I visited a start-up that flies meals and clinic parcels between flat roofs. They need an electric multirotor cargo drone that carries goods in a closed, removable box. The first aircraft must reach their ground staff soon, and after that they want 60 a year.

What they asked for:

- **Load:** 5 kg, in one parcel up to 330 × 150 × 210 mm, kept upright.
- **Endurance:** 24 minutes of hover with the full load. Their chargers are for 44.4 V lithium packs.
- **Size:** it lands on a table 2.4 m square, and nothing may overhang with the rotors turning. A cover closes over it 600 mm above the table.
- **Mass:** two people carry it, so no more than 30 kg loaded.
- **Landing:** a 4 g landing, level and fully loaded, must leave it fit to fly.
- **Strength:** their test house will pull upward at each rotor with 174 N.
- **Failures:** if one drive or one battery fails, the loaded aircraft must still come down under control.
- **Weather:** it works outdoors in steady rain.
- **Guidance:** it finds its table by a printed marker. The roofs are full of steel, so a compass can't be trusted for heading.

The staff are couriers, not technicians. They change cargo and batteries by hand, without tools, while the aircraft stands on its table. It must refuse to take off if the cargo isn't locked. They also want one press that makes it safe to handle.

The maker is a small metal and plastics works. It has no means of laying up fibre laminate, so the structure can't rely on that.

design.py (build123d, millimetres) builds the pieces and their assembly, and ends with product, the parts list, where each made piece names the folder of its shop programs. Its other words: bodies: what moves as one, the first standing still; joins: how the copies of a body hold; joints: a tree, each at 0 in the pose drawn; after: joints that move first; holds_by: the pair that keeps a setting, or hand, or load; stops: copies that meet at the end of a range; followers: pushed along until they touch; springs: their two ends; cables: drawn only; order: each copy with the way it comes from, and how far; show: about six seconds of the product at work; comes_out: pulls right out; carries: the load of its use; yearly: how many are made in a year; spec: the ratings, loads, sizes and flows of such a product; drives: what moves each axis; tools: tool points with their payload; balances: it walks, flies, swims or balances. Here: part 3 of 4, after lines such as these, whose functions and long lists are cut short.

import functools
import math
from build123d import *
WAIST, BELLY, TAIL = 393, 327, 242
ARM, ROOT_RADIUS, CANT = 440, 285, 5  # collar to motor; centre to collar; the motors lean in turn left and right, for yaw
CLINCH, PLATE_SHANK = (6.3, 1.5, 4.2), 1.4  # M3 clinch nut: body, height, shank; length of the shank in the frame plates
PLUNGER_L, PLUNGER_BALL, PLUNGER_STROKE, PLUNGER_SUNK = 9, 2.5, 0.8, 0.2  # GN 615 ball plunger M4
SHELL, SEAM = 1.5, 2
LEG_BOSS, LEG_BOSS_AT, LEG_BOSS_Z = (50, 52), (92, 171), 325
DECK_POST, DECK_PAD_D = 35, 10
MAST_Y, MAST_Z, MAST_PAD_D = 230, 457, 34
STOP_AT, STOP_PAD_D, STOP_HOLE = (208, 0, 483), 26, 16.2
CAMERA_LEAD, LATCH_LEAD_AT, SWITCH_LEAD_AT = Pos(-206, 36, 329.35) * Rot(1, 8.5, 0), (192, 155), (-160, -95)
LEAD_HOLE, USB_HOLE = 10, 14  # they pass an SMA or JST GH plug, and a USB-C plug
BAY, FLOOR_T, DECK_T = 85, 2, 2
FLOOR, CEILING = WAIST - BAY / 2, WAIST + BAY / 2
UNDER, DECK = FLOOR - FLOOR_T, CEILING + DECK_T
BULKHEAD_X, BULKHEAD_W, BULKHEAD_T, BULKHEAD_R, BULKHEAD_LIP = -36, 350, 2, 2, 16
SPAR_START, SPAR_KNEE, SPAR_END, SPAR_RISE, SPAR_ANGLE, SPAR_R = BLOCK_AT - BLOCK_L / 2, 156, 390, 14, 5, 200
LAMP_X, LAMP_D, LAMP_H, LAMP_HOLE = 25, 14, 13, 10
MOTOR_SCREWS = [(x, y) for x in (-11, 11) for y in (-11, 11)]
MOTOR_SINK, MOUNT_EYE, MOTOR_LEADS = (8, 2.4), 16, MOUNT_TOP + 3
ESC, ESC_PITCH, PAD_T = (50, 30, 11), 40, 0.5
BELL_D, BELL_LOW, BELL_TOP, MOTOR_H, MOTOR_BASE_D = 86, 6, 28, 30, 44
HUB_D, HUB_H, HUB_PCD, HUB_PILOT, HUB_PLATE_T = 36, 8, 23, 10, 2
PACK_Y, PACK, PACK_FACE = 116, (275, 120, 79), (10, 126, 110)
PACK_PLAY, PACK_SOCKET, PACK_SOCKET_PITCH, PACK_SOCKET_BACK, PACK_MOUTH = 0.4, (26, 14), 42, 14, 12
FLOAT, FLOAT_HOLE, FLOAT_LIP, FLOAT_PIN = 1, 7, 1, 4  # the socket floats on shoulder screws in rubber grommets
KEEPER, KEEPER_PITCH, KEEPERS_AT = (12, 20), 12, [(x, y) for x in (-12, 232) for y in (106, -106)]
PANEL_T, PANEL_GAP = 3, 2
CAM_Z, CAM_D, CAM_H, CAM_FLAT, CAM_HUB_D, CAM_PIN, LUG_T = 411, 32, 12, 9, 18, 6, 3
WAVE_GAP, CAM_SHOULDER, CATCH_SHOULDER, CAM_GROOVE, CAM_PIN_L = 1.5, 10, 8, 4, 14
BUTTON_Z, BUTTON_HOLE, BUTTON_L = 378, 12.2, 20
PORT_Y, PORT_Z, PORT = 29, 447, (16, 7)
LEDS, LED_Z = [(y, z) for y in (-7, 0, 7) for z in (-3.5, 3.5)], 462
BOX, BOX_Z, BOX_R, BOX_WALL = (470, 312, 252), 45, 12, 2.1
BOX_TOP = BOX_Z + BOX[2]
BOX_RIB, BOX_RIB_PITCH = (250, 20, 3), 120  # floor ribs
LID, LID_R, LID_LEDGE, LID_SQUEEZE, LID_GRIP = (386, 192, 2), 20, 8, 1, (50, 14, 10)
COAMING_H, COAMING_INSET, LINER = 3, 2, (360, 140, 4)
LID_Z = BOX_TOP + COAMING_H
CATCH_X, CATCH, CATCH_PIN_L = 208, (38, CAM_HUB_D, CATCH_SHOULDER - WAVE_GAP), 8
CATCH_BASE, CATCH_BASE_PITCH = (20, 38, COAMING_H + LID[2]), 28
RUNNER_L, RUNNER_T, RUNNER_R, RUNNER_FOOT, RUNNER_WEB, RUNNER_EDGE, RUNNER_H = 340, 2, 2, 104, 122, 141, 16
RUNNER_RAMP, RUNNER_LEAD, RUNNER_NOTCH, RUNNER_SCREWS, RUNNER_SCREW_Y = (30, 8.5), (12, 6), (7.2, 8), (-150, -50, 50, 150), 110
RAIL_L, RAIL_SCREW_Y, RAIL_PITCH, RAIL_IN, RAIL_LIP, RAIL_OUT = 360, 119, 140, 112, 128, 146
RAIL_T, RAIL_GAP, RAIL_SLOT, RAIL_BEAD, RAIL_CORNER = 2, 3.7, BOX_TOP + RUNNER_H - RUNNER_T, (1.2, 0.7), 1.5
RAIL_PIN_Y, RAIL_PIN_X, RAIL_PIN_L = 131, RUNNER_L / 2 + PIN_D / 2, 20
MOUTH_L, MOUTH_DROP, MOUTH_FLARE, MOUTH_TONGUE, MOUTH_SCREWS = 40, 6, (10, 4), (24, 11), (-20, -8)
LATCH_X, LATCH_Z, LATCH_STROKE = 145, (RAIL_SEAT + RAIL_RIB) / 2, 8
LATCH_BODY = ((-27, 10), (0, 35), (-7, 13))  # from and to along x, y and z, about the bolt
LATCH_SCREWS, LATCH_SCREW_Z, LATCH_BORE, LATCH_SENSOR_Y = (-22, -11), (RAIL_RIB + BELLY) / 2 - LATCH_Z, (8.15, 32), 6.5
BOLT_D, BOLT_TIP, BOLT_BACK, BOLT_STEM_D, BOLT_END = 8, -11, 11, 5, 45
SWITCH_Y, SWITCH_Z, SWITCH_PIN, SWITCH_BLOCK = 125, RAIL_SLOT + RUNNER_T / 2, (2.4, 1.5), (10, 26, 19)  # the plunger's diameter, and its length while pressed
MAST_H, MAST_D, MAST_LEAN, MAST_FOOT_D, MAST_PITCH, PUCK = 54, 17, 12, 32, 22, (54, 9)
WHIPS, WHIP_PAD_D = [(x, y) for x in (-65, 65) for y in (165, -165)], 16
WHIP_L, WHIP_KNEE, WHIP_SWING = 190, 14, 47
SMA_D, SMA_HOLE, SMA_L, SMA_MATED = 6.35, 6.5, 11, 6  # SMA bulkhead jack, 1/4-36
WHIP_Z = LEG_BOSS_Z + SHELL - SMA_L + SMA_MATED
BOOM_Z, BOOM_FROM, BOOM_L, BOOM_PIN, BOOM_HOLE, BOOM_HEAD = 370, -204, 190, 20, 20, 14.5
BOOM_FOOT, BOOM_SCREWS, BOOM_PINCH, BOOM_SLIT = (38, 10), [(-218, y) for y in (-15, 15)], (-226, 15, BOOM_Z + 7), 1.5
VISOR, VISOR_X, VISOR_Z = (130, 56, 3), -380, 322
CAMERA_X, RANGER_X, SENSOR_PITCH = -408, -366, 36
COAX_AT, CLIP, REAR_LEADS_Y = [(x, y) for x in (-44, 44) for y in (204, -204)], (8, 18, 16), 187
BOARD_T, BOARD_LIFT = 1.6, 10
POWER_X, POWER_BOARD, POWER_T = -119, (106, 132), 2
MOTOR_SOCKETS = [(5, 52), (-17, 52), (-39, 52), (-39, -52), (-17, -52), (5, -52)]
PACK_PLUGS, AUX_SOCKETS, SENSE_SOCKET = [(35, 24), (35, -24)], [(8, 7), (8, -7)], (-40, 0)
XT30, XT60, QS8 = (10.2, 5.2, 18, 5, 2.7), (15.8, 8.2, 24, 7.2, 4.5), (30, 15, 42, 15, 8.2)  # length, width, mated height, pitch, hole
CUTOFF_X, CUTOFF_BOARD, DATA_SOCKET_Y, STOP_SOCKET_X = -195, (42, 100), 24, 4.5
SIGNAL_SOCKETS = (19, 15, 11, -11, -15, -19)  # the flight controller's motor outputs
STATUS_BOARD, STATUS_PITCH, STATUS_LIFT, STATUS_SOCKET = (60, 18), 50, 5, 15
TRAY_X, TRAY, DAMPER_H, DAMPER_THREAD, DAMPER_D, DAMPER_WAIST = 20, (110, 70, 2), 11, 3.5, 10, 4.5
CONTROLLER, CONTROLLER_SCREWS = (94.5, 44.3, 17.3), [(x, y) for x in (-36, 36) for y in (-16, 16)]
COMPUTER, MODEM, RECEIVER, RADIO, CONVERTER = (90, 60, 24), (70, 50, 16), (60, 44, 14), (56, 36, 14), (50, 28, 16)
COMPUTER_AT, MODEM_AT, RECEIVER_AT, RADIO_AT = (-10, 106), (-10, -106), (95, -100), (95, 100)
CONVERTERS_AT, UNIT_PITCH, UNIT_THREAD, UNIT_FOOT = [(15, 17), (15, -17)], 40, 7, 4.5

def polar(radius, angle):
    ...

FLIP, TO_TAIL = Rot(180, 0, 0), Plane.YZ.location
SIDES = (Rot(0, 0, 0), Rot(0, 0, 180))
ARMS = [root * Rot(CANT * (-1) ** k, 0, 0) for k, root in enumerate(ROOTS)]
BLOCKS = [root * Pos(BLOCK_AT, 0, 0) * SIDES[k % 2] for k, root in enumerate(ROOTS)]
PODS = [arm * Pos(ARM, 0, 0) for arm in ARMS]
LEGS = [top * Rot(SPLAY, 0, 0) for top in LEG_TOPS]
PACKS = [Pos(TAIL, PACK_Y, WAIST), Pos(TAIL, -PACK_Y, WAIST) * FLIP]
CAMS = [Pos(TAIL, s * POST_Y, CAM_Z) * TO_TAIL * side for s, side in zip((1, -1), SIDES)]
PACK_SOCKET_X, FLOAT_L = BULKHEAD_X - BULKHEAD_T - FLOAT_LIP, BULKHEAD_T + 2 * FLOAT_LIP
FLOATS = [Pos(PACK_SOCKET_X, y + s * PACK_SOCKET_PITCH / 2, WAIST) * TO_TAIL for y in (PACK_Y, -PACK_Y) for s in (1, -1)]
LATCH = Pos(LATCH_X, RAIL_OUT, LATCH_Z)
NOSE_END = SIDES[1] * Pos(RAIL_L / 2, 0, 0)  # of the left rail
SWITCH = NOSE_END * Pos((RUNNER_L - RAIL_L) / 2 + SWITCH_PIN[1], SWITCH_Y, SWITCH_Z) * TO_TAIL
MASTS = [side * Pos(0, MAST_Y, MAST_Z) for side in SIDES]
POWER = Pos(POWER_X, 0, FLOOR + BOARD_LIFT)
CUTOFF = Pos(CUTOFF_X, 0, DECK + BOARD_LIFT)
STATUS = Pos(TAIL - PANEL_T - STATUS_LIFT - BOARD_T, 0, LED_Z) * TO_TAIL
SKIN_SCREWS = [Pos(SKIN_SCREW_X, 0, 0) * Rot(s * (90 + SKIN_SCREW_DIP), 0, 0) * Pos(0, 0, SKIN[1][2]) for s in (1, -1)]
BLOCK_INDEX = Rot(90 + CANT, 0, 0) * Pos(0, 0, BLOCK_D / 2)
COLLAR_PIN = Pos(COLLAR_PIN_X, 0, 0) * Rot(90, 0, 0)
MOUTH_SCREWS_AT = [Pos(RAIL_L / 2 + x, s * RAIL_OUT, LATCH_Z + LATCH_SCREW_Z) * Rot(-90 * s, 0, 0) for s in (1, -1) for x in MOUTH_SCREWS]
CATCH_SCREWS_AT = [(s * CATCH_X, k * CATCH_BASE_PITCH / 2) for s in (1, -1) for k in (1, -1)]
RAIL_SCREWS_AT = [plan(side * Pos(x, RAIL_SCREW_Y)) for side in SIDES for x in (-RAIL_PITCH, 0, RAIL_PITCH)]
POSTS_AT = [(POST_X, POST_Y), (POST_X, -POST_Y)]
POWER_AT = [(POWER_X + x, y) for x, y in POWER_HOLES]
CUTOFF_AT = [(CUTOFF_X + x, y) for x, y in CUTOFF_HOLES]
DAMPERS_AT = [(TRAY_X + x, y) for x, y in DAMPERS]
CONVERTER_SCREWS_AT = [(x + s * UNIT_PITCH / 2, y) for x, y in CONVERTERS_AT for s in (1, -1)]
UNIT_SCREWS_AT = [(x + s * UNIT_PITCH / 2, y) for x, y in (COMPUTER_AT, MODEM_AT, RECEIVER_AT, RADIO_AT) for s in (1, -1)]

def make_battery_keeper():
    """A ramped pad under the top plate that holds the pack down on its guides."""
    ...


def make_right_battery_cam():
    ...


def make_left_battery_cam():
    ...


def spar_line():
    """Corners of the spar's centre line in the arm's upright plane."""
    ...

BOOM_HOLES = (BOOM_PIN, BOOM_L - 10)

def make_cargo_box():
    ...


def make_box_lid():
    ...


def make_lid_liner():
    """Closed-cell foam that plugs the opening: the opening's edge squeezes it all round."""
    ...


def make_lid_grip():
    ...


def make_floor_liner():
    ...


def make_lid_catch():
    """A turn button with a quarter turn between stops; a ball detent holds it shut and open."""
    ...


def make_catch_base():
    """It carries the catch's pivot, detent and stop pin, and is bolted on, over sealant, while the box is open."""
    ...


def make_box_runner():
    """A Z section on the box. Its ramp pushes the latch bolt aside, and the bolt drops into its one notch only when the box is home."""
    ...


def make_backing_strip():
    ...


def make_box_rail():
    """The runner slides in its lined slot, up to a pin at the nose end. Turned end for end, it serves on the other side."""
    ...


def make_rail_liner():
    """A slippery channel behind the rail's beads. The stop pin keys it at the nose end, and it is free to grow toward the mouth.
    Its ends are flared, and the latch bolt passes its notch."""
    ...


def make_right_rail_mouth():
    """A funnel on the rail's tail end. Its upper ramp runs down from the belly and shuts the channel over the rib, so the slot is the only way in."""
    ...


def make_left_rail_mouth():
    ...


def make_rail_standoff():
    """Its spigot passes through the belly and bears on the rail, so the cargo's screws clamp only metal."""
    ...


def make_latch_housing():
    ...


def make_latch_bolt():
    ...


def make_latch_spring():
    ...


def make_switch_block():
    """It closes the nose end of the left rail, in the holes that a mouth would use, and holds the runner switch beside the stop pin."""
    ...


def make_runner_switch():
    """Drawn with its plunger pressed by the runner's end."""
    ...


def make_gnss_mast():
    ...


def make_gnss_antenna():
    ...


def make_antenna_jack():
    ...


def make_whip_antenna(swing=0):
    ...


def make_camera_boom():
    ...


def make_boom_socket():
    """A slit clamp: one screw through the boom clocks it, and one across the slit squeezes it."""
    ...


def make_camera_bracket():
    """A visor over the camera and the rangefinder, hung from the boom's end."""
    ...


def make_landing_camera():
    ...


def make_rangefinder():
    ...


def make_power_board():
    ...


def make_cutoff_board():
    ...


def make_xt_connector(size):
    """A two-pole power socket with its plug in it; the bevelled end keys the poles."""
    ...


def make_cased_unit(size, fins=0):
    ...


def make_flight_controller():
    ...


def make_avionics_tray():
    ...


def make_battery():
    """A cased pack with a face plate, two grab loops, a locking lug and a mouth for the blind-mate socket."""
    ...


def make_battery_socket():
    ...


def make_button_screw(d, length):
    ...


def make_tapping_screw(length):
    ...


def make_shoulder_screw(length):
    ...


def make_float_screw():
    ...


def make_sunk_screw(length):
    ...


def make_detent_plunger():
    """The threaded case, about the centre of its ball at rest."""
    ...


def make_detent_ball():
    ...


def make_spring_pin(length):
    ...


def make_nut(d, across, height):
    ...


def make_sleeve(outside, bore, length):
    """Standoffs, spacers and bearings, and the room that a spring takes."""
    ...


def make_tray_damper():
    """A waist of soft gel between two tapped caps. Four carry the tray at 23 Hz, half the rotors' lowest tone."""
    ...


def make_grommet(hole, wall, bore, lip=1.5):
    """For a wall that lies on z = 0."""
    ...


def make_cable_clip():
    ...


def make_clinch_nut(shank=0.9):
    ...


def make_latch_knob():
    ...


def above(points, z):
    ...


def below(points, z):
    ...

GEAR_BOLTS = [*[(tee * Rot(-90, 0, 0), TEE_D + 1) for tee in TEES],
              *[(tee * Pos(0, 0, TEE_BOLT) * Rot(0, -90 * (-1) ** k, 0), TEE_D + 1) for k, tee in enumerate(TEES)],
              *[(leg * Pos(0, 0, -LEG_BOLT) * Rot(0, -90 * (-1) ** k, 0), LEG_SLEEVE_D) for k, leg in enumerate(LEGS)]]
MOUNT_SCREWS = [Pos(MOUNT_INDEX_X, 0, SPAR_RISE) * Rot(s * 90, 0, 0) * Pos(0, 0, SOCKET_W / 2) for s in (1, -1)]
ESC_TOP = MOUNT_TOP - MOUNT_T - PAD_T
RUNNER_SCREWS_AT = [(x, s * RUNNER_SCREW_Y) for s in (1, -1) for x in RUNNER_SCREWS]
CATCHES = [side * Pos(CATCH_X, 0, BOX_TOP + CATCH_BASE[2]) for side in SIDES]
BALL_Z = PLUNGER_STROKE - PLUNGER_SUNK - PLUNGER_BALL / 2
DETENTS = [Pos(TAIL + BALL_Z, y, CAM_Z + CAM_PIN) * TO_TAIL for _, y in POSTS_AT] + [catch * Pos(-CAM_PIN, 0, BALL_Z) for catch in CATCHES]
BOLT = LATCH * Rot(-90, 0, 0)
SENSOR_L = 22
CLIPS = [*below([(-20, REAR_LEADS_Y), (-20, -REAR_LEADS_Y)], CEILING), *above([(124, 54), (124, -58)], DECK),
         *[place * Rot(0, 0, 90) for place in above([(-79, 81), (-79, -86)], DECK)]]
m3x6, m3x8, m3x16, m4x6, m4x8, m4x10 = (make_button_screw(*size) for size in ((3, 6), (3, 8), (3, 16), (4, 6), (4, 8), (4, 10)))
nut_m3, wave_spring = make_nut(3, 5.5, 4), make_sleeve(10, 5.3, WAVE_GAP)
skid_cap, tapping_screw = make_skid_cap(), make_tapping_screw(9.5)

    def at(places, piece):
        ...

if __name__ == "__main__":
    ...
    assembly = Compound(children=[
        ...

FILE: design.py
        *at(above(KEEPERS_AT, CEILING), make_battery_keeper()),  # Battery keeper
        *at(PACKS, make_battery()),  # Battery
        *at([pack * Pos(PACK_SOCKET_X - TAIL, 0, 0) for pack in PACKS], make_battery_socket()),  # Battery socket
        *at([place * Pos(0, 0, FLOAT_LIP) for place in FLOATS], make_grommet(FLOAT_HOLE, BULKHEAD_T, FLOAT_PIN, FLOAT_LIP)),  # Float grommet
        *at([place * Pos(0, 0, FLOAT_L) for place in FLOATS], make_float_screw()),  # Battery socket screw
        CAMS[0] * make_right_battery_cam(),  # Right battery cam-1
        CAMS[1] * make_left_battery_cam(),  # Left battery cam-1
        *at([cam * Pos(0, 0, CAM_SHOULDER - PANEL_T) for cam in CAMS], make_shoulder_screw(CAM_SHOULDER)),  # Cam screw
        *at([cam * Pos(0, 0, CAM_SHOULDER - PANEL_T - WAVE_GAP) for cam in CAMS], wave_spring),  # Cam wave spring
        *at([Pos(TAIL + CAM_GROOVE - 0.5 - CAM_PIN_L, y, CAM_Z - CAM_PIN) * TO_TAIL for _, y in POSTS_AT], make_spring_pin(CAM_PIN_L)),  # Cam pin
        *at(DETENTS, make_detent_plunger()),  # Detent plunger
        *at(DETENTS, make_detent_ball()),  # Detent ball
        *at(above(RAIL_SCREWS_AT, BELLY), make_rail_standoff()),  # Rail standoff
        *at(SIDES, make_box_rail()),  # Box rail
        *at(SIDES, make_rail_liner()),  # Rail liner
        Pos(RAIL_L / 2, 0, 0) * make_right_rail_mouth(),  # Right rail mouth-1
        Pos(RAIL_L / 2, 0, 0) * make_left_rail_mouth(),  # Left rail mouth-1
        *at(MOUTH_SCREWS_AT, tapping_screw),  # Mouth screw
        *at(above(RAIL_SCREWS_AT, FLOOR) + below(RAIL_SCREWS_AT, BELLY - RAIL_T), m4x10),  # Rail screw
        *at(above([(-RAIL_PIN_X, y) for y in (RAIL_PIN_Y, -RAIL_PIN_Y)], BELLY - RAIL_PIN_L), make_spring_pin(RAIL_PIN_L)),  # Rail pin
        LATCH * make_latch_housing(),  # Latch housing-1
        *at([LATCH * Pos(x, -RAIL_T, LATCH_SCREW_Z) * Rot(90, 0, 0) for x in LATCH_SCREWS], m3x8),  # Latch screw
        BOLT * make_latch_bolt(),  # Latch bolt-1
        BOLT * Pos(0, 0, BOLT_BACK) * make_latch_spring(),  # Latch spring-1
        BOLT * Pos(0, 0, LATCH_BODY[1][1]) * make_latch_knob(),  # Latch knob-1
        LATCH * Pos(BOLT_D / 2 + 0.4, LATCH_SENSOR_Y, 0) * TO_TAIL * make_sleeve(5, 0, SENSOR_L),  # Latch sensor-1
        *at([LATCH * Pos(LATCH_BODY[0][1], LATCH_SENSOR_Y, 0) * TO_TAIL, NOSE_END * Pos(SWITCH_BLOCK[0], SWITCH_Y, SWITCH_Z) * TO_TAIL], make_nut(5, 7, 2.5)),  # Sensor nut
        NOSE_END * make_switch_block(),  # Switch block-1
        *at([NOSE_END * Pos(x, RAIL_OUT, LATCH_Z + LATCH_SCREW_Z) * Rot(-90, 0, 0) for x in MOUTH_SCREWS], m3x8),  # Switch screw
        SWITCH * make_runner_switch(),  # Runner switch-1
        make_cargo_box(),  # Cargo box-1
        *at([side * Pos(0, 0, BOX_TOP) for side in SIDES], make_box_runner()),  # Box runner
        *at([side * Pos(0, RUNNER_SCREW_Y, BOX_TOP - BOX_WALL) for side in SIDES], make_backing_strip()),  # Backing strip
        *at(above(RUNNER_SCREWS_AT, BOX_TOP + RUNNER_T), m4x10),  # Runner screw
        *at([side * Pos(0, LINER[1] / 2, BOX_Z + BOX_WALL + BOX_RIB[2]) for side in SIDES], make_floor_liner()),  # Floor liner
        Pos(0, 0, LID_Z) * make_box_lid(),  # Box lid-1
        Pos(0, 0, LID_Z - LINER[2]) * make_lid_liner(),  # Lid liner-1
        Pos(LID[0] / 2 - LID_GRIP[0], 0, LID_Z + LID[2]) * Rot(0, 0, 90) * make_lid_grip(),  # Lid grip-1
        *at(CATCHES, make_catch_base()),  # Catch base
        *at(above(CATCH_SCREWS_AT, BOX_TOP + CATCH_BASE[2]), make_sunk_screw(12)),  # Catch base screw
        *at([catch * Pos(CAM_PIN, 0, -CATCH_BASE[2]) for catch in CATCHES], make_spring_pin(CATCH_PIN_L)),  # Catch pin
        *at(CATCHES, make_lid_catch()),  # Lid catch
        *at([catch * Pos(0, 0, CATCH[2]) for catch in CATCHES], wave_spring),  # Catch wave spring
        *at([catch * Pos(0, 0, CATCH_SHOULDER) for catch in CATCHES], make_shoulder_screw(CATCH_SHOULDER)),  # Catch screw
        *at(below(CATCH_SCREWS_AT, BOX_TOP - BOX_WALL), nut_m3),  # Catch nut
        *at(MASTS, make_gnss_mast()),  # GNSS mast
        *at([mast * Rot(-MAST_LEAN, 0, 0) * Pos(0, 0, MAST_H) for mast in MASTS], make_gnss_antenna()),  # GNSS antenna
        *at([mast * place for mast in MASTS for place in below([(MAST_PITCH / 2, 0), (-MAST_PITCH / 2, 0)], -SHELL)], tapping_screw),  # Mast screw
        *at(above(WHIPS, LEG_BOSS_Z + SHELL), make_antenna_jack()),  # Antenna jack
        *at(below(WHIPS, LEG_BOSS_Z), make_nut(SMA_D, 8, 2)),  # Antenna nut
        *at(above(COAX_AT, UNDER) + above(COAX_AT, CEILING), make_grommet(LEAD_HOLE, DECK_T, 3)),  # Grommet
        CAMERA_LEAD * make_grommet(USB_HOLE, SHELL, 4),  # Camera lead grommet-1
        *at(above([LATCH_LEAD_AT, SWITCH_LEAD_AT], BELLY), make_grommet(LEAD_HOLE, SHELL, 3)),  # Latch lead grommet
        *at(CLIPS, make_cable_clip()),  # Cable clip
        *at(above(WHIPS[:3], WHIP_Z), make_whip_antenna()),  # Whip antenna
        Pos(*WHIPS[3], WHIP_Z) * make_whip_antenna(WHIP_SWING),  # Swung whip antenna-1
        Pos(BOOM_FROM, 0, FLOOR) * make_boom_socket(),  # Boom socket-1
        *at(below(BOOM_SCREWS, UNDER), tapping_screw),  # Boom socket screw
        Pos(BOOM_FROM, 0, BOOM_Z) * Rot(0, 90, 0) * make_camera_boom(),  # Camera boom-1
        *at(above([(BOOM_FROM - x, 0) for x in BOOM_HOLES], BOOM_Z + BOOM_HEAD), make_tapping_screw(32)),  # Boom screw
        Pos(BOOM_PINCH) * make_tapping_screw(19),  # Boom pinch screw-1
        Pos(VISOR_X, 0, VISOR_Z) * make_camera_bracket(),  # Camera bracket-1
        Pos(CAMERA_X, 0, VISOR_Z) * make_landing_camera(),  # Landing camera-1
        Pos(RANGER_X, 0, VISOR_Z) * make_rangefinder(),  # Rangefinder-1
        *at(above([(x, s * SENSOR_PITCH / 2) for x in (CAMERA_X, RANGER_X) for s in (1, -1)], VISOR_Z + VISOR[2]), m3x8),  # Camera screw
        *at(above(POWER_AT, FLOOR) + above(CUTOFF_AT, DECK), make_sleeve(5, 3, BOARD_LIFT)),  # Board standoff
        *at(below(POWER_AT, UNDER) + above(POWER_AT, FLOOR + BOARD_LIFT + POWER_T) + below(CUTOFF_AT, CEILING) + above(CUTOFF_AT, DECK + BOARD_LIFT + BOARD_T), m3x6),  # Board screw
        POWER * make_power_board(),  # Power board-1
        *at([POWER * place for place in above(PACK_PLUGS, POWER_T)], make_xt_connector(QS8)),  # Battery plug
        *at([POWER * place for place in above(MOTOR_SOCKETS, POWER_T)], make_xt_connector(XT60)),  # Arm plug
        *at([POWER * place for place in above(AUX_SOCKETS, POWER_T)], make_xt_connector(XT30)),  # Converter plug
        *at(above(CONVERTERS_AT, FLOOR), make_cased_unit(CONVERTER, fins=4)),  # Converter
        *at(below(CONVERTER_SCREWS_AT, UNDER) + below(UNIT_SCREWS_AT, CEILING), make_clinch_nut(PLATE_SHANK)),  # Plate clinch nut
        *at(above(CONVERTER_SCREWS_AT, FLOOR + UNIT_FOOT) + above(UNIT_SCREWS_AT, DECK + UNIT_FOOT), m3x8),  # Unit screw
        CUTOFF * make_cutoff_board(),  # Cutoff board-1
        Pos(*COMPUTER_AT, DECK) * make_cased_unit(COMPUTER, fins=10),  # Vision computer-1
        Pos(*MODEM_AT, DECK) * make_cased_unit(MODEM, fins=8),  # Cellular modem-1
        Pos(*RECEIVER_AT, DECK) * make_cased_unit(RECEIVER),  # RTK receiver-1
        Pos(*RADIO_AT, DECK) * make_cased_unit(RADIO),  # Telemetry radio-1
        *at(above(DAMPERS_AT, DECK), make_tray_damper()),  # Tray damper
        Pos(TRAY_X, 0, DECK + DAMPER_H) * make_avionics_tray(),  # Avionics tray-1
        Pos(TRAY_X, 0, DECK + DAMPER_H + TRAY[2]) * make_flight_controller(),  # Flight controller-1
        *at(below(DAMPERS_AT, CEILING) + above(DAMPERS_AT, DECK + DAMPER_H + TRAY[2]) + below([(TRAY_X + x, y) for x, y in CONTROLLER_SCREWS], DECK + DAMPER_H), make_button_screw(3, 5)),  # Tray screw
    ])


# Harness
def lead(d, colour, *corners):
    """A cable along straight runs, its corners rounded to a little over three diameters."""
    points = [Vector(p) for p in corners]
    ways = [(b - a).normalized() for a, b in zip(points, points[1:])]
    through = [(points[0], ways[0])]
    for corner, before, after in zip(points[1:], ways, ways[1:]):
        back = 3.4 * d * math.tan(math.radians(before.get_angle(after)) / 2) + 0.5
        through += [(corner - before * back, before), (corner + after * back, after)]
    through.append((points[-1], ways[-1]))
    return {"d": d, "finish": f"{colour} plastic", "through": [["airframe", tuple(p), tuple(w)] for p, w in through]}


def spot(place, *point):
    return (place * Pos(*point)).position


def arm_leads(k):
    """Two 12 AWG wires and a signal pair to the speed controller, three 14 AWG phases to the motor and a pair to the lamp."""
    s, arm, pod = (1 if k < 3 else -1), ARMS[k], PODS[k]
    x, y, top = spot(POWER, *MOTOR_SOCKETS[k], POWER_T + XT60[2])
    high, *bay = [(424, (x, 132, 424), (-58, REAR_LEADS_Y, 424), (50, REAR_LEADS_Y, 424), (95, 196, 391)), (408, (x, 118, 408), (-66, 186, 391)), (409,)][min(k, 5 - k)]
    tube = [(SPAR_START - 13, -2), (SPAR_KNEE, -2), (spar_line()[2][0], SPAR_RISE - 3), (ARM - ESC[0] / 2, ESC_TOP - ESC[2] / 2)]

    def run(apart):
        return [(u + apart, s * (v - apart), w) for u, v, w in bay] + [spot(arm, u - apart * (k in (1, 4)) * (u < 0), -s * apart, w) for u, w in tube]

    power = [lead(4, colour, (x + apart, y, top), (x + apart, y, high), *run(apart)) for apart, colour in ((XT60[3] / 2, "red"), (-XT60[3] / 2, "black"))]
    plug = Vector(FORE, SIGNAL_SOCKETS[k], PORTS + 4)
    signal = lead(2, "white", plug, (x, plug.Y, CUTOFF_TOP), (x, s * 74, high - 4), *run(0))
    phases = [lead(3.5, "black", *[spot(pod, *p) for p in ((ESC[0] / 2, v - 13, 5.5), (38, v - 13, 5.5), (38, v + 6, MOTOR_LEADS), (math.sqrt((MOTOR_BASE_D / 2) ** 2 - (v + 6) ** 2), v + 6, MOTOR_LEADS))])
              for v in (0, 5, 10)]
    lamp = lead(1.2, "white", *[spot(pod, *p) for p in ((18, ESC[1] / 2, 7), (18, 24, 7), (LAMP_X, 24, -5), (LAMP_X, LAMP_HOLE / 2, -5))])
    return [*power, signal, *phases, lamp]


def supply_leads(s):
    """On one side: 8 AWG from the battery's socket to the power board, and from there through a converter to the flight controller."""
    x, y, top = spot(POWER, *PACK_PLUGS[s < 0], POWER_T + QS8[2])
    u, v, w = spot(POWER, *AUX_SOCKETS[s < 0], POWER_T + XT30[2])
    cx, cy = CONVERTERS_AT[s < 0]
    low, leads = FLOOR + 6, []
    for pole, colour in ((1, "red"), (-1, "black")):
        a, b = pole * QS8[3] / 2, pole * XT30[3] / 2
        leads += [lead(6.3, colour, (PACK_SOCKET_X - PACK_SOCKET_BACK, s * (PACK_Y - a), WAIST), (x + a, s * (PACK_Y - a), WAIST), (x + a, y, top + 40), (x + a, y, top)),
                  lead(2, colour, (u + b, v, w), (u + b, v, 396 - b), (-24 - b, v, 396 - b), (-24 - b, cy, low - b), (cx - CONVERTER[0] / 2, cy, low - b))]
    return [*leads, lead(3, "black", (cx + CONVERTER[0] / 2, s * 12, low), (100, s * 12, low), (100, s * 12, PORTS), (AFT, s * 12, PORTS))]

def whip_lead(k, *onward):
    """Coax from a whip's jack, up through a grommet in each plate."""
    return lead(2, "brown", (*WHIPS[k], LEG_BOSS_Z + SHELL + 4), (*WHIPS[k], UNDER - 9), (*COAX_AT[k], UNDER - 9), (*COAX_AT[k], LOOM + 3), *onward)


LOOM, PORTS = DECK + 7, DECK + 20  # heights of the leads on the top plate, and of the flight controller's sockets
FORE, AFT, FLANK = TRAY_X - CONTROLLER[0] / 2, TRAY_X + CONTROLLER[0] / 2, CONTROLLER[1] / 2
CUTOFF_TOP = DECK + BOARD_LIFT + BOARD_T + 1.2
AVIONICS_LEADS = [
    lead(3, "black", (40, 22, FLOOR + 6), (112, 22, FLOOR + 6), (112, 18, LOOM + 4), (112, 68, LOOM + 4), (51, 68, LOOM), (51, 92, LOOM), (35, 92, LOOM)),  # converter, computer
    lead(3, "grey", (-10, FLANK, PORTS), (-10, 76, LOOM + 4)),  # flight controller, computer
    lead(3, "grey", (-55, 96, LOOM), (-74, 96, LOOM), (-74, -100, LOOM), (-45, -100, LOOM)),  # computer, modem
    lead(3, "grey", (52, -FLANK, PORTS), (52, -46, PORTS), (80, -62, LOOM), (80, -78, LOOM)),  # flight controller, receiver
    lead(3, "grey", (52, FLANK, PORTS), (52, 44, PORTS), (80, 58, LOOM - 3), (80, 82, LOOM - 3)),  # flight controller, radio
    lead(2.4, "grey", (FORE, 0, PORTS), (-150, 0, CUTOFF_TOP), (CUTOFF_X + 19, 0, CUTOFF_TOP)),  # flight controller, cut-off board
    lead(2, "grey", spot(POWER, *SENSE_SOCKET, POWER_T + 1), (POWER_X + SENSE_SOCKET[0], 0, 425), (-70, -8, PORTS), (FORE, -8, PORTS)),  # battery voltage, flight controller
    *[lead(2, "red", (STOP_AT[0] + s * 3, 0, STOP_AT[2] - BUTTON_L), (STOP_AT[0] + s * 3, 0, 453), (170 + s * 2, -56 - s * 1.5, LOOM), (-40, -67 - s * 1.5, LOOM - 3),
           (CUTOFF_X - s * STOP_SOCKET_X, -66 - s * 1.5, CUTOFF_TOP), (CUTOFF_X - s * STOP_SOCKET_X, -48, CUTOFF_TOP)) for s in (1, -1)],  # the stop button's two contacts
    *[lead(3, "grey", (PACK_SOCKET_X - PACK_SOCKET_BACK, s * PACK_Y, WAIST + 4), (-66, s * PACK_Y, WAIST + 4), (-66, s * (PACK_Y + 6), PORTS - 2), (-130, s * (PACK_Y + 6), PORTS - 2),
           (-156, s * DATA_SOCKET_Y, PORTS - 2), (CUTOFF_X + 19, s * DATA_SOCKET_Y, CUTOFF_TOP)) for s in (1, -1)],  # stop loop and data bus of each battery, cut-off board
    lead(3, "black", (LATCH_X + BOLT_D / 2 + SENSOR_L, RAIL_OUT + LATCH_SENSOR_Y, LATCH_Z), (*LATCH_LEAD_AT, LATCH_Z), (*LATCH_LEAD_AT, 342), (LATCH_LEAD_AT[0], 16, 342),
         (LATCH_LEAD_AT[0], 16, LOOM), (166, 52, LOOM), (-40, 62, LOOM - 3), (CUTOFF_X, 66, CUTOFF_TOP), (CUTOFF_X, 48, CUTOFF_TOP)),  # latch sensor
    lead(3, "black", spot(SWITCH, 0, 0, SENSOR_L), (-206, -SWITCH_Y, SWITCH_Z), (-206, SWITCH_LEAD_AT[1], SWITCH_Z), (*SWITCH_LEAD_AT, SWITCH_Z), (*SWITCH_LEAD_AT, 342),
         (-188, -60, 342), (-188, -60, 395), (-164, -36, 415), (-164, -36, CUTOFF_TOP), (CUTOFF_X + 19, -36, CUTOFF_TOP)),  # runner switch, cut-off board
    lead(3.4, "grey", (AFT, 4, PORTS + 4), (150, 4, LED_Z), (180, STATUS_SOCKET, LED_Z), (STATUS.position.X - 1, STATUS_SOCKET, LED_Z)),  # status board
    *[lead(2.6, "grey", (TAIL - BUTTON_L, s * 2, BUTTON_Z), (60, s * 2, BUTTON_Z), (-10, s * 48, BUTTON_Z), (-66, s * 48, BUTTON_Z), (-66, s * PACK_Y, WAIST - 6),
           (PACK_SOCKET_X - PACK_SOCKET_BACK, s * PACK_Y, WAIST - 5)) for s in (1, -1)],  # power button, wake pins of the battery sockets
    lead(3, "black", (AFT, -18, PORTS), (86, -18, PORTS), (124, -PORT_Y, PORT_Z), (TAIL - 14, -PORT_Y, PORT_Z)),  # service port of the flight controller
    lead(3, "black", (35, 128, LOOM), (150, 128, LOOM), (200, PORT_Y, PORT_Z), (TAIL - 14, PORT_Y, PORT_Z)),  # service port of the computer
    whip_lead(0, (-84, 150, LOOM), (-84, -112, LOOM), (-45, -112, LOOM)),  # modem's antennas
    whip_lead(1, (-30, -160, LOOM), (-30, -131, LOOM)),
    whip_lead(2, (95, 160, LOOM - 4), (95, 118, LOOM - 4)),  # radio's antennas
    whip_lead(3, (110, -170, LOOM), (152, -116, LOOM - 4), (152, 92, LOOM - 4), (123, 92, LOOM - 4)),
    lead(2, "brown", spot(MASTS[0] * Rot(-MAST_LEAN, 0, 0), 0, 0, MAST_H - 8), (0, MAST_Y - 3, LOOM), (0, 170, LOOM), (132, 136, LOOM + 6), (144, -92, LOOM + 3), (125, -92, LOOM)),  # GNSS antennas
    lead(2, "brown", spot(MASTS[1] * Rot(-MAST_LEAN, 0, 0), 0, 0, MAST_H - 8), (0, 3 - MAST_Y, LOOM), (0, -190, LOOM + 4), (90, -150, LOOM), (90, -122, LOOM)),
    lead(4, "black", (RANGER_X + 21, 10, 290), (-335, 12, 286), (-322, 16, 260), (-294, 22, 262), (-280, 24, 316), spot(CAMERA_LEAD, 0, 0, -17),
         spot(CAMERA_LEAD, 0, 0, 100), (-150, 36, 429), (-100, 40, 452), (-40, 44, 452), (-40, 76, LOOM + 4)),  # camera and rangefinder, computer
    lead(2.4, "black", (CAMERA_X + 8, 22, 305), (CAMERA_X + 8, 32, 305), (RANGER_X - 8, 32, 305), (RANGER_X - 8, 22, 305))]


# Order of assembly
def some(piece, count, first=1):
    return [f"{piece}-{k}" for k in range(first, first + count)]


def way(place, *direction):
    return tuple(spot(place, *direction) - place.position)


def put(copies, side=(0, 0, 1), travel=40):
    return {"put": [copies] if isinstance(copies, str) else copies, "from": side, "travel": travel}


def group(name, first, *steps):
    return {"group": name, "steps": [{"put": [first]}, *steps]}


ABOVE, BELOW, ASTERN, AHEAD, RIGHT, LEFT = (0, 0, 1), (0, 0, -1), (1, 0, 0), (-1, 0, 0), (0, 1, 0), (0, -1, 0)
LIPS = [("Nose", 1, AHEAD), ("Fore", 1, (*polar(1, 120), 0)), ("Fore", 2, (*polar(1, -120), 0)), ("Aft", 1, RIGHT), ("Aft", 2, LEFT)]
PROPELLERS = [f"Propeller {'CW' if k % 2 else 'CCW'}-{k // 2 + 1}" for k in range(6)]


def arm_steps(k):
    n, arm = k + 1, ARMS[k]
    up, down, out = way(arm, 0, 0, 1), way(arm, 0, 0, -1), way(arm, 1, 0, 0)
    return [group(f"drive {n}", f"Motor mount-{n}",
                  put([f"Motor stator-{n}", f"Motor bell-{n}", *some("Motor bearing", 2, 2 * k + 1)], up), put(some("Motor screw", 4, 4 * k + 1), down),
                  put(f"Thermal pad-{n}", down), put(f"Speed controller-{n}", down), put(some("Controller screw", 2, 2 * k + 1), down)),
            group(f"lower skin {n}", f"Lower arm skin-{n}", put(f"Position lamp-{n}", down)),
            group(f"arm {n}", f"Arm spar-{n}", put(f"Arm collar-{n}", way(arm, -1, 0, 0), 110),
                  put(f"Collar pin-{n}", way(arm * COLLAR_PIN, 0, 0, 1)), put(f"Spar liner-{n}", way(arm, -1, 0, 0), 60),
                  put(f"Spar bush-{n}", way(arm, -1, 0, 0)), put(f"@drive {n}", out),
                  *[put(f"Mount screw-{2 * k + j + 1}", way(arm * place, 0, 0, 1)) for j, place in enumerate(MOUNT_SCREWS)],
                  put(f"Upper arm skin-{n}", up, 70), put(f"@lower skin {n}", down, 70), put(some("Pod screw", 2, 2 * k + 1), down),
                  *[put(f"Collar screw-{2 * k + j + 1}", way(arm * place, 0, 0, 1)) for j, place in enumerate(SKIN_SCREWS)]),
            put(f"@arm {n}", out, 70), put(f"Index screw-{n}", way(BLOCKS[k] * BLOCK_INDEX, 0, 0, 1), 15), put(some("Pinch screw", 2, 2 * k + 1))]


def gear_bolt_steps(*numbers):
    return [put(f"Gear {part}-{n}", way(GEAR_BOLTS[n - 1][0], 0, 0, s)) for n in numbers for part, s in (("bolt", 1), ("nut", -1))]


def gear_steps(k):
    a, b, leg = 2 * k + 1, 2 * k + 2, LEGS[2 * k]
    return [group(f"skid {k + 1}", f"Skid-{k + 1}", put(f"Skid tee-{a}", way(leg, -1, 0, 0), 170), put(f"Skid tee-{b}", way(leg, 1, 0, 0), 170),
                  put(some("Leg", 2, a), way(leg, 0, 0, 1), 50), *gear_bolt_steps(a, b, a + 4, b + 4),
                  put(f"Front skid cap-{k + 1}", AHEAD), put(f"Rear skid cap-{k + 1}", ASTERN)),
            put(f"@skid {k + 1}", way(leg, 0, 0, -1), 60), *gear_bolt_steps(a + 8, b + 8)]


def detent(n, side):
    return put([f"Detent plunger-{n}", f"Detent ball-{n}"], side, 20)


def rail_group(n, mouth, *more):
    return group(f"rail {n}", f"Box rail-{n}", put(f"Rail liner-{n}", ASTERN, RAIL_L + 10), put(f"Rail pin-{n}", BELOW), put(mouth, ASTERN),
                 put(some("Mouth screw", 2, 2 * n - 1), RIGHT if n == 1 else LEFT), *more)


ORDER = [
    {"put": ["Bottom plate-1"]}, put(some("Plate clinch nut", 4), BELOW, 5), put(some("Grommet", 4), travel=10),
    *[group(f"beam {n}", f"Cross beam-{n}", put(f"Leg socket-{n}", RIGHT, 50), put(f"Leg socket-{5 - n}", LEFT, 50)) for n in (1, 2)],
    put("@beam 1", BELOW), put("@beam 2", BELOW), put(some("Socket screw", 12)), put(some("Rail standoff", 6), BELOW), put(some("Rail screw", 6)),
    put(some("Battery guide", 4)), put(some("Guide screw", 16), BELOW),
    *[step for n in range(1, 7) for step in (group(f"block {n}", f"Root block-{n}", put(some("Block dowel", 2, 2 * n - 1), BELOW)), put(f"@block {n}"))],
    put(some("Block screw", 12), BELOW),
    *[step for k in range(6) for step in arm_steps(k)],
    put("Boom socket-1"), put(some("Boom socket screw", 2), BELOW), put(some("Converter", 2)), put(some("Unit screw", 4)),
    put(some("Board standoff", 4)), put(some("Board screw", 4), BELOW),
    group("power board", "Power board-1", put(some("Battery plug", 2) + some("Arm plug", 6) + some("Converter plug", 2))),
    put("@power board"), put(some("Board screw", 4, 5)),
    group("bulkhead", "Bulkhead-1", put(some("Clinch nut", 4), travel=5), put(some("Clinch nut", 4, 5), BELOW, 5),
          put(some("Float grommet", 4), ASTERN, 10), put(some("Battery socket", 2), AHEAD), put(some("Battery socket screw", 4), ASTERN)),
    put("@bulkhead", travel=100), put(some("Frame standoff", 10), travel=100),
    *[step for n in (1, 2) for step in (group(f"post {n}", f"Tail post-{n}", put(f"Cam pin-{n}", ASTERN), detent(n, AHEAD)), put(f"@post {n}", travel=100))],
    put(some("Frame screw", 16), BELOW),
    group("tray", "Avionics tray-1", put("Flight controller-1"), put(some("Tray screw", 4, 9), BELOW)),
    group("deck", "Top plate-1", put(some("Plate clinch nut", 8, 5), BELOW, 5), put(some("Grommet", 4, 5), travel=10),
          put(some("Shell standoff", 4)), put(some("Shell screw", 4), BELOW), put(some("Battery keeper", 4), BELOW),
          put(["Vision computer-1", "Cellular modem-1", "RTK receiver-1", "Telemetry radio-1"]), put(some("Unit screw", 8, 5)),
          put(some("Board standoff", 4, 5)), put(some("Board screw", 4, 9), BELOW), put("Cutoff board-1"), put(some("Board screw", 4, 13)),
          put(some("Tray damper", 4)), put(some("Tray screw", 4), BELOW), put(some("Cable clip", 2), BELOW), put(some("Cable clip", 4, 3))),
    put("@deck"), put(some("Block screw", 12, 13)), put(some("Frame screw", 16, 17)), put("@tray"), put(some("Tray screw", 4, 5)),
    group("tail", "Tail panel-1", put("Tail gasket-1", ASTERN), put(some("Service port", 2), ASTERN), put("Power button-1", ASTERN), put("Power button nut-1", AHEAD),
          put(some("Status screw", 2), ASTERN), put(some("Status spacer", 2), AHEAD), put("Status board-1", AHEAD), put(some("Status nut", 2), AHEAD)),
    put("@tail", ASTERN), put(some("Panel screw", 4), ASTERN),
    *[group(f"seam {k}", f"{name} lip-{n}", put(f"{name} gasket-{n}", side)) for k, (name, n, side) in enumerate(LIPS, 1)],
    group("lower shell", "Lower shell-1", *[put(f"@seam {k + 1}") for k in range(len(LIPS))], put(some("Corner gasket", 2)),
          put(some("Antenna jack", 4)), put(some("Antenna nut", 4), BELOW),
          put("Camera lead grommet-1", way(CAMERA_LEAD, 0, 0, -1), 10), put(some("Latch lead grommet", 2), BELOW, 10)),
    put("@lower shell", BELOW, 120), *gear_steps(0), *gear_steps(1),
    group("latch", "Latch housing-1", put("Latch spring-1", LEFT), put("Latch bolt-1", LEFT, 60), put("Latch knob-1", RIGHT), put("Latch sensor-1", ASTERN),
          put("Sensor nut-1", ASTERN)),
    rail_group(1, "Right rail mouth-1", put("@latch", RIGHT, 20), put(some("Latch screw", 2), LEFT)), put("@rail 1", BELOW),
    group("switch", "Switch block-1", put("Runner switch-1", AHEAD), put("Sensor nut-2", AHEAD)),
    rail_group(2, "Left rail mouth-1", put("@switch", AHEAD), put(some("Switch screw", 2), LEFT)), put("@rail 2", BELOW),
    put(some("Rail screw", 6, 7), BELOW),
    group("camera", "Camera bracket-1", put(["Landing camera-1", "Rangefinder-1"], BELOW), put(some("Camera screw", 4)), put("Camera boom-1", ASTERN), put("Boom screw-2")),
    put("@camera", AHEAD, 90), put("Boom screw-1", travel=100), put("Boom pinch screw-1", travel=100),
    *[group(f"mast {n}", f"GNSS mast-{n}", put(f"GNSS antenna-{n}", way(MASTS[n - 1] * Rot(-MAST_LEAN, 0, 0), 0, 0, 1))) for n in (1, 2)],
    group("upper shell", "Upper shell-1", put(["Right vent membrane-1", "Left vent membrane-1"], BELOW),
          put("@mast 1"), put("@mast 2"), put(some("Mast screw", 4), BELOW), put("Stop button-1"), put("Stop button nut-1", BELOW)),
    put("@upper shell", travel=120), put(some("Shell screw", 4, 5)),
    group("lid", "Box lid-1", put("Lid liner-1", BELOW), put("Lid grip-1")),
    *[group(f"catch base {n}", f"Catch base-{n}", put(f"Catch pin-{n}"), detent(n + 2, BELOW)) for n in (1, 2)],
    group("box", "Cargo box-1",
          *[{"put": [f"Backing strip-{n}"], "path": [(0, 0, -20), (0, s * 60, 0), (0, 0, 60)]} for n, s in ((1, -1), (2, 1))],
          put(some("Box runner", 2)), put(some("Runner screw", 8)),
          *[{"put": [f"Floor liner-{n}"], "path": [(0, 0, 30), (0, s * LINER[1] / 2, 0), (0, 0, 260)]} for n, s in ((1, -1), (2, 1))],
          put("@catch base 1"), put("@catch base 2"), put(some("Catch base screw", 4)),
          *[{"put": some("Catch nut", 2, n), "path": [(0, 0, -20), (s * 60, 0, 0), (0, 0, 60)]} for n, s in ((1, -1), (3, 1))],
          put("@lid"), put(some("Lid catch", 2)), put(some("Catch wave spring", 2)), put(some("Catch screw", 2))),
    {**put("@box", ASTERN, 520), "aside": dict.fromkeys(("Latch bolt-1", "Latch knob-1"), (0, LATCH_STROKE, 0))},
    put([*some("Whip antenna", 3), "Swung whip antenna-1"], BELOW, 30),
    put(some("Battery", 2), ASTERN, 290), put(["Right battery cam-1", "Left battery cam-1"], ASTERN), put(some("Cam wave spring", 2), ASTERN), put(some("Cam screw", 2), ASTERN),
    *[put(copies, way(ARMS[k], 0, 0, 1)) for k in range(6) for copies in (PROPELLERS[k], f"Propeller plate-{k + 1}", some("Propeller screw", 4, 4 * k + 1))]]


def made(material, finish, *pieces):
    return {name: {"folder": name.lower().replace(" ", "_"), "material": material, "finish": finish} for name in pieces}


def standard(name, *pieces, finish="stainless steel"):
    return {piece: {"bought": name, "finish": finish} for piece in pieces}


def unit(name, grams, finish, material, *threads):
    return {"bought": name, "grams": grams, "finish": finish, "material": material, "threads": list(threads)}


def thread(d, start, end, male=False, pitch=None):
    return {"male": male, "d": d, "pitch": pitch or {3: 0.5, 4: 0.7}[d], "from": start, "to": end}


def tapped(d, points, z0, z1):
    return [thread(d, (x, y, z0), (x, y, z1)) for x, y in points]


def standoff(d, length, grams):
    return unit(f"aluminium standoff M{d} x {length:g}, female both ends", grams, "aluminium", ALUMINIUM, *tapped(d, [(0, 0)], 0, length))


def shoulder_screw(length):
    return unit(f"stainless shoulder screw 5 x {length}, M4", 4, "stainless steel", STAINLESS, thread(4, (0, 0, -length), (0, 0, -length - 8), male=True))


ALUMINIUM, STAINLESS, SPRING_STEEL = "aluminium 6061-T6", "stainless steel 304", "stainless steel 420"
WHITE, ORANGE, BLACK = "white plastic", "#f2600c plastic", "black paint"
MOTOR = "brushless outrunner motor 8110, 115 rpm/V, 48 V, 22 A, 38 A peak, IPX6, on two 6802 bearings"
SENSOR_HOLES = tapped(3, [(0, SENSOR_PITCH / 2), (0, -SENSOR_PITCH / 2)], 0, -UNIT_THREAD)
SMA = thread(SMA_D, (0, 0, 0), (0, 0, -SMA_MATED), pitch=0.706)  # SMA, 1/4-36
BOX_OUT = {"box latch": LATCH_STROKE, "box slide": 500}
CAM_NAMES = ("Right battery cam-1", "Left battery cam-1")
KNOBS = (*CAM_NAMES, "Lid catch-1", "Lid catch-2")
PLUNGER = "stainless ball spring plunger GN 615 M4 x 9, 8.5 to 14 N"

product = {
    "name": "Six-rotor delivery drone",
    "yearly": 60,
    "pieces": {
        **made("ASA", WHITE, "Upper shell", "Lower shell", "Upper arm skin", "Lower arm skin", "Tail panel"),
        **made("aluminium 7075-T6", "aluminium", "Bottom plate", "Top plate", "Avionics tray"),
        **made("aluminium 7075-T6", BLACK, "Propeller plate", "Leg"),
        **made("aluminium 5052-H32", "aluminium", "Bulkhead"),
        **made("aluminium 5052-H32", BLACK, "Box runner"),  # its hard-anodised flange is masked from the paint
        **made(ALUMINIUM, "aluminium", "Root block", "Tail post", "Arm spar", "Spar liner", "Arm collar", "Motor mount", "Backing strip", "Cross beam", "Rail standoff",
               "Catch base"),
        **made(ALUMINIUM, BLACK, "Leg socket", "Skid", "Camera boom", "Latch housing", "Switch block", "Box rail"),
        **made("PA12", "black plastic", "Skid tee", "GNSS mast", "Boom socket", "Camera bracket", "Right battery cam", "Left battery cam", "Lid catch",
               "Lid grip", "Battery keeper", "Right rail mouth", "Left rail mouth"),
        **made("PA12", WHITE, "Nose lip", "Fore lip", "Aft lip"),
        **made("HDPE", "black plastic", "Rail liner"),  # UHMW polyethylene in the product
        **made("acetal (POM)", "black plastic", "Battery guide"),
        **made("HDPE", ORANGE, "Cargo box"),
        **made("ASA", ORANGE, "Box lid"),
        **made("foam", "grey foam", "Floor liner", "Lid liner"),
        **made("foam", "white foam", "Nose gasket", "Fore gasket", "Aft gasket", "Corner gasket", "Tail gasket"),
        **made("FR4", "green plastic", "Power board", "Cutoff board", "Status board"),
        **made("silicone", "grey rubber", "Thermal pad"),
        **made("stainless steel 303", "stainless steel", "Latch bolt"),
        **made(STAINLESS, "stainless steel", "Latch spring"),
        "Motor stator": unit(MOTOR, 185, "copper", "aluminium 7075-T6", *tapped(4, MOTOR_SCREWS, 0, 6.5)),
        "Motor bell": unit(MOTOR, 115, BLACK, "aluminium 7075-T6", *tapped(3, [polar(HUB_PCD / 2, a) for a in range(45, 360, 90)], MOTOR_H, MOTOR_H - 6.5)),
        "Motor bearing": unit(MOTOR, 7, "steel", "bearing steel 100Cr6"),
        "Propeller CCW": unit("carbon propeller 27 x 8.8 inch, anticlockwise", 95, "#5d6068 plastic", "carbon fibre"),
        "Propeller CW": unit("carbon propeller 27 x 8.8 inch, clockwise", 95, "#5d6068 plastic", "carbon fibre"),
        "Speed controller": unit("potted sensorless FOC speed controller 61 V 60 A with lamp output", 45, BLACK, ALUMINIUM),
        "Position lamp": unit("sealed LED position lamp 5 V 0.5 W", 4, WHITE, "PC"),
        "Battery": unit("smart lithium battery pack 12S 44.4 V 16 Ah 15C in a hard case, with fuse, protection board, thermistor, CAN gauge, "
                        "remote two-way output switch with precharge, and keyed plug", 3660, "black plastic", "PC"),
        "Battery socket": unit("keyed anti-spark blind-mate connector, two poles of 120 A and six signal pins", 28, "black plastic", "PA6",
                               *[thread(3, (0, s * PACK_SOCKET_PITCH / 2, 0), (-7, s * PACK_SOCKET_PITCH / 2, 0)) for s in (1, -1)]),
        "Battery plug": unit("QS8 connector pair with 8 mm contacts, 120 A", 36, "black plastic", "PA6"),
        "Arm plug": unit("Amass XT60 connector pair", 7, "yellow plastic", "PA6"),
        "Converter plug": unit("Amass XT30 connector pair", 2, "yellow plastic", "PA6"),
        "Converter": unit("DC-DC converter 60 V to 5.3 V 8 A", 40, BLACK, ALUMINIUM),
        "Flight controller": unit("flight controller 5 V 3 W with three inertial units, compass and barometer, on its carrier", 75, "orange paint", ALUMINIUM,
                                  *tapped(3, CONTROLLER_SCREWS, 0, UNIT_THREAD)),
        "Vision computer": unit("vision computer 5 V 10 W in a finned case", 190, BLACK, ALUMINIUM),
        "Cellular modem": unit("cellular modem 5 V 3 W", 80, "aluminium", ALUMINIUM),
        "RTK receiver": unit("dual-antenna RTK receiver 5 V 1 W", 50, BLACK, ALUMINIUM),
        "Telemetry radio": unit("telemetry radio with remote identification 5 V 2 W", 40, "blue paint", ALUMINIUM),
        "Landing camera": unit("USB landing camera 5 V 2 W with lens", 140, BLACK, ALUMINIUM, *SENSOR_HOLES),
        "Rangefinder": unit("laser rangefinder 5 V 1 W with USB pass-through", 90, BLACK, ALUMINIUM, *SENSOR_HOLES),
        "GNSS antenna": unit("multi-band GNSS patch antenna", 28, "dark grey plastic", "ASA"),
        "Antenna jack": unit("SMA bulkhead jack", 3, "brass", "brass C360", thread(SMA_D, (0, 0, 0), (0, 0, -SMA_L), male=True, pitch=SMA["pitch"])),
        "Antenna nut": unit("SMA panel nut 1/4-36", 0.5, "brass", "brass C360", thread(SMA_D, (0, 0, 0), (0, 0, 2), pitch=SMA["pitch"])),
        "Whip antenna": unit("SMA whip antenna with swivel", 16, "black plastic", "ABS", SMA),
        "Swung whip antenna": unit("SMA whip antenna with swivel, swung back", 16, "black plastic", "ABS", SMA),
        "Service port": unit("sealed snap-in USB-C panel socket", 4, "black plastic", "PA6"),
        "Power button": unit("sealed push button M12", 8, BLACK, ALUMINIUM, thread(12, (0, 0, 0), (0, 0, -BUTTON_L), male=True, pitch=0.75)),
        "Power button nut": unit("panel nut M12 x 0.75", 1, "steel", STAINLESS, thread(12, (0, 0, 0), (0, 0, 2), pitch=0.75)),
        "Stop button": unit("sealed latching stop button M16, two normally closed gold contacts", 14, BLACK, ALUMINIUM, thread(16, (0, 0, 0), (0, 0, -BUTTON_L), male=True, pitch=1)),
        "Stop button nut": unit("panel nut M16 x 1", 2, "steel", STAINLESS, thread(16, (0, 0, 0), (0, 0, 3), pitch=1)),
        "Latch sensor": unit("inductive proximity sensor M5, 5 V, PNP, normally open", 2.5, "stainless steel", STAINLESS, thread(5, (0, 0, 0), (0, 0, SENSOR_L), male=True, pitch=0.5)),
        "Sensor nut": unit("lock nut M5 x 0.5", 0.5, "stainless steel", STAINLESS, thread(5, (0, 0, 0), (0, 0, 2.5), pitch=0.5)),
        "Runner switch": unit("sealed plunger switch M5, 5 V, normally open, 1.5 mm stroke, closes at 0.3 mm", 3, "stainless steel", STAINLESS,
                              thread(5, (0, 0, 0), (0, 0, SENSOR_L), male=True, pitch=0.5)),
        "Latch knob": unit("pull knob M4", 3, "black plastic", "PA6", *tapped(4, [(0, 0)], 0, BOLT_END - LATCH_BODY[1][1] + 1)),
        "Front skid cap": unit("rubber ferrule for 18 mm tube, red", 15, "#a8202a plastic", "rubber"),
        "Rear skid cap": unit("rubber ferrule for 18 mm tube, black", 15, "black rubber", "rubber"),
        "Tray damper": unit("silicone gel mount 10 x 11, 0.6 N/mm, M3 female both ends", 2, "grey rubber", "silicone",
                            *tapped(3, [(0, 0)], 0, DAMPER_THREAD), *tapped(3, [(0, 0)], DAMPER_H, DAMPER_H - DAMPER_THREAD)),
        "Frame standoff": standoff(3, BAY, 6),
        "Shell standoff": standoff(3, DECK_POST, 2.3),
        "Board standoff": standoff(3, BOARD_LIFT, 0.4),
        "Detent plunger": unit(PLUNGER, 0.5, "stainless steel", STAINLESS, thread(4, (0, 0, -BALL_Z - PLUNGER_SUNK), (0, 0, -BALL_Z - PLUNGER_SUNK - PLUNGER_L), male=True)),
        "Detent ball": unit(PLUNGER, 0.06, "stainless steel", SPRING_STEEL),
        **dict.fromkeys(("Right vent membrane", "Left vent membrane"), unit("self-adhesive ePTFE vent patch on fleece, 40 x 26", 0.2, "grey fabric", "fabric")),
        "Float grommet": unit("rubber grommet for a 7 hole, 4 bore", 0.2, "black rubber", "rubber"),
        "Battery socket screw": unit("stainless low-head shoulder screw 4 x 4, M3", 1.3, "stainless steel", STAINLESS, thread(3, (0, 0, -FLOAT_L), (0, 0, -FLOAT_L - 6), male=True)),
        "Status spacer": unit("nylon spacer 3.2 x 6 x 5", 0.1, WHITE, "PA6"),
        **dict.fromkeys(("Cam wave spring", "Catch wave spring"), unit("crest-to-crest wave spring 5.3 x 10, free height 3, 15 N/mm", 0.1, "stainless steel", STAINLESS)),
        # A split grommet goes round its lead once the plug has passed the hole; the split is drawn closed
        "Grommet": unit("split rubber grommet for a 10 hole, 3 bore", 0.5, "black rubber", "rubber"),
        "Camera lead grommet": unit("split rubber strain-relief grommet for a 14 hole and a 4 lead", 0.9, "black rubber", "rubber"),
        "Latch lead grommet": unit("split rubber strain-relief grommet for a 10 hole and a 3 lead", 0.5, "black rubber", "rubber"),
        "Spar bush": unit("open rubber end bush for a 25 bore", 1.6, "black rubber", "rubber"),
        "Cable clip": unit("self-adhesive nylon wire saddle that opens at the top", 0.7, WHITE, "PA6"),  # drawn closed
        "Plate clinch nut": unit("self-clinching nut M3, hardened stainless, for sheet up to 90 HRB", 0.4, "stainless steel", STAINLESS,
                                 *tapped(3, [(0, 0)], -PLATE_SHANK, CLINCH[1])),
        "Cam pin": unit("stainless spring pin ISO 8752 3 x 14", 0.5, "stainless steel", SPRING_STEEL),  # drawn as driven in, its slit closed
        "Rail pin": unit("stainless spring pin ISO 8752 3 x 20", 0.7, "stainless steel", SPRING_STEEL),
        "Catch pin": unit("stainless spring pin ISO 8752 3 x 8", 0.3, "stainless steel", SPRING_STEEL),
        "Collar pin": unit("stainless spring pin ISO 8752 3 x 4", 0.15, "stainless steel", SPRING_STEEL),
        "Cam screw": shoulder_screw(CAM_SHOULDER),
        "Catch screw": shoulder_screw(CATCH_SHOULDER),
        # Every screw in a metal thread, and the latch knob, goes in with medium threadlocker. The black ones are black-oxided stainless
        **standard("ISO7380 M3x5", "Tray screw"),
        **standard("ISO7380 M3x6", "Pod screw", "Board screw"),
        **standard("ISO7380 M3x6", "Collar screw", finish="blackened steel"),
        **standard("ISO7380 M3x8", "Frame screw", "Shell screw", "Panel screw", "Latch screw", "Switch screw", "Camera screw", "Unit screw"),
        **standard("ISO7380 M3x10", "Guide screw"),
        **standard("ISO7380 M3x16", "Controller screw", "Propeller screw", "Status screw"),
        **standard("ISO10642 M3x12", "Catch base screw"),
        **standard("ISO2338 3x8", "Block dowel"),
        **standard("ISO7380 M4x6", "Index screw", "Mount screw"),  # their tips stay out of the spar's bore, clear of the wires
        **standard("ISO7380 M4x8", "Motor screw"),
        **standard("ISO7380 M4x10", "Block screw", "Rail screw", "Runner screw", "Socket screw"),
        **standard("ISO4762 M4x16", "Pinch screw"),
        **standard("ISO4762 M3x30", "Gear bolt", finish="blackened steel"),
        **standard("TAPPING 2.9x9.5", "Mast screw", "Boom socket screw", "Mouth screw"),
        **standard("TAPPING 2.9x19", "Boom pinch screw"),
        **standard("TAPPING 2.9x32", "Boom screw"),
        **standard("ISO10511 M3", "Gear nut", "Status nut", finish="blackened steel"),
        **standard("ISO10511 M3", "Catch nut"),
        **standard("CLINCH M3", "Clinch nut")},
    "bodies": {
        "airframe": ["Bottom plate-1"],
        **{f"rotor {k + 1}": [f"Motor bell-{k + 1}", PROPELLERS[k], f"Propeller plate-{k + 1}", *some("Propeller screw", 4, 4 * k + 1)] for k in range(6)},
        "box": ["Cargo box-1", *some("Runner screw", 8), *some("Catch base screw", 4), *some("Catch nut", 4), *some("Detent plunger", 2, 3),
                *[copy for piece in ("Box runner", "Backing strip", "Floor liner", "Catch screw", "Catch wave spring", "Catch base", "Catch pin") for copy in some(piece, 2)]],
        "lid": ["Box lid-1", "Lid liner-1", "Lid grip-1"],
        **{f"ball {n}": [f"Detent ball-{n}"] for n in range(1, 5)},
        "latch": ["Latch bolt-1", "Latch knob-1"],
        **{f"catch {n}": [f"Lid catch-{n}"] for n in (1, 2)},
        **{f"cam {n}": [CAM_NAMES[n - 1]] for n in (1, 2)},
        **{f"battery {n}": [f"Battery-{n}"] for n in (1, 2)}},
    "joins": [
        # The upper skins are bonded with elastic polyurethane, which lets them grow and shrink along the spars
        *[[f"{a}-{n}", f"{b}-{n}", how] for n in range(1, 7) for a, b, how in (
            ("Arm spar", "Root block", "clamp"), ("Arm collar", "Arm spar", "glue"), ("Motor mount", "Arm spar", "glue"), ("Upper arm skin", "Arm spar", "glue"),
            ("Upper arm skin", "Arm collar", "glue"), ("Position lamp", "Lower arm skin", "glue"),
            ("Spar liner", "Arm spar", "glue"), ("Spar bush", "Spar liner", "press"), ("Collar pin", "Arm collar", "press"))],
        *[[dowel, f"Root block-{k // 2 + 1}", "press"] for k, dowel in enumerate(some("Block dowel", 12))],
        *[[f"Leg socket-{n}", f"Cross beam-{min(n, 5 - n)}", "glue"] for n in range(1, 5)],
        *[[f"{a}-{n}", f"{b}-{n}", how] for n in (1, 2) for a, b, how in (
            ("Front skid cap", "Skid", "press"), ("Rear skid cap", "Skid", "press"), ("Cam pin", "Tail post", "press"), ("Rail pin", "Box rail", "press"),
            ("GNSS antenna", "GNSS mast", "glue"), ("Catch pin", "Catch base", "press"))],
        # Clinch nuts hold by the sheet that flows into their undercut, not by interference; they are drawn plain
        *[[nut, "Bulkhead-1", "press"] for nut in some("Clinch nut", 8)],
        *[[copy, plate, how] for plate, first, nuts in (("Bottom plate-1", 1, 4), ("Top plate-1", 5, 8))
          for copies, how in ((some("Grommet", 4, first), "snap"), (some("Plate clinch nut", nuts, first), "press")) for copy in copies],
        *[[f"{name} lead grommet-{n}", "Lower shell-1", "snap"] for name, n in (("Camera", 1), ("Latch", 1), ("Latch", 2))],
        *[[copy, "Top plate-1", "glue"] for copy in some("Cable clip", len(CLIPS)) + some("Battery keeper", 4)],
        *[[grommet, "Bulkhead-1", "snap"] for grommet in some("Float grommet", 4)],
        *[[f"{name} lip-{n}", other, "glue"] for name, n, _ in LIPS for other in ("Lower shell-1", f"{name} gasket-{n}")],
        *[[strip, "Lower shell-1", "glue"] for strip in some("Corner gasket", 2)],
        *[[f"{side} vent membrane-1", "Upper shell-1", "glue"] for side in ("Right", "Left")],
        *[[plug, "Power board-1", "solder"] for plug in some("Battery plug", 2) + some("Arm plug", 6) + some("Converter plug", 2)],
        *[[port, "Tail panel-1", "snap"] for port in some("Service port", 2)],
        *[[liner, "Cargo box-1", "rests"] for liner in some("Floor liner", 2)],
        ["Tail gasket-1", "Tail panel-1", "glue"], ["Camera boom-1", "Boom socket-1", "clamp"], ["Camera boom-1", "Camera bracket-1", "glue"],
        ["Lid liner-1", "Box lid-1", "glue"], ["Lid grip-1", "Box lid-1", "glue"]],
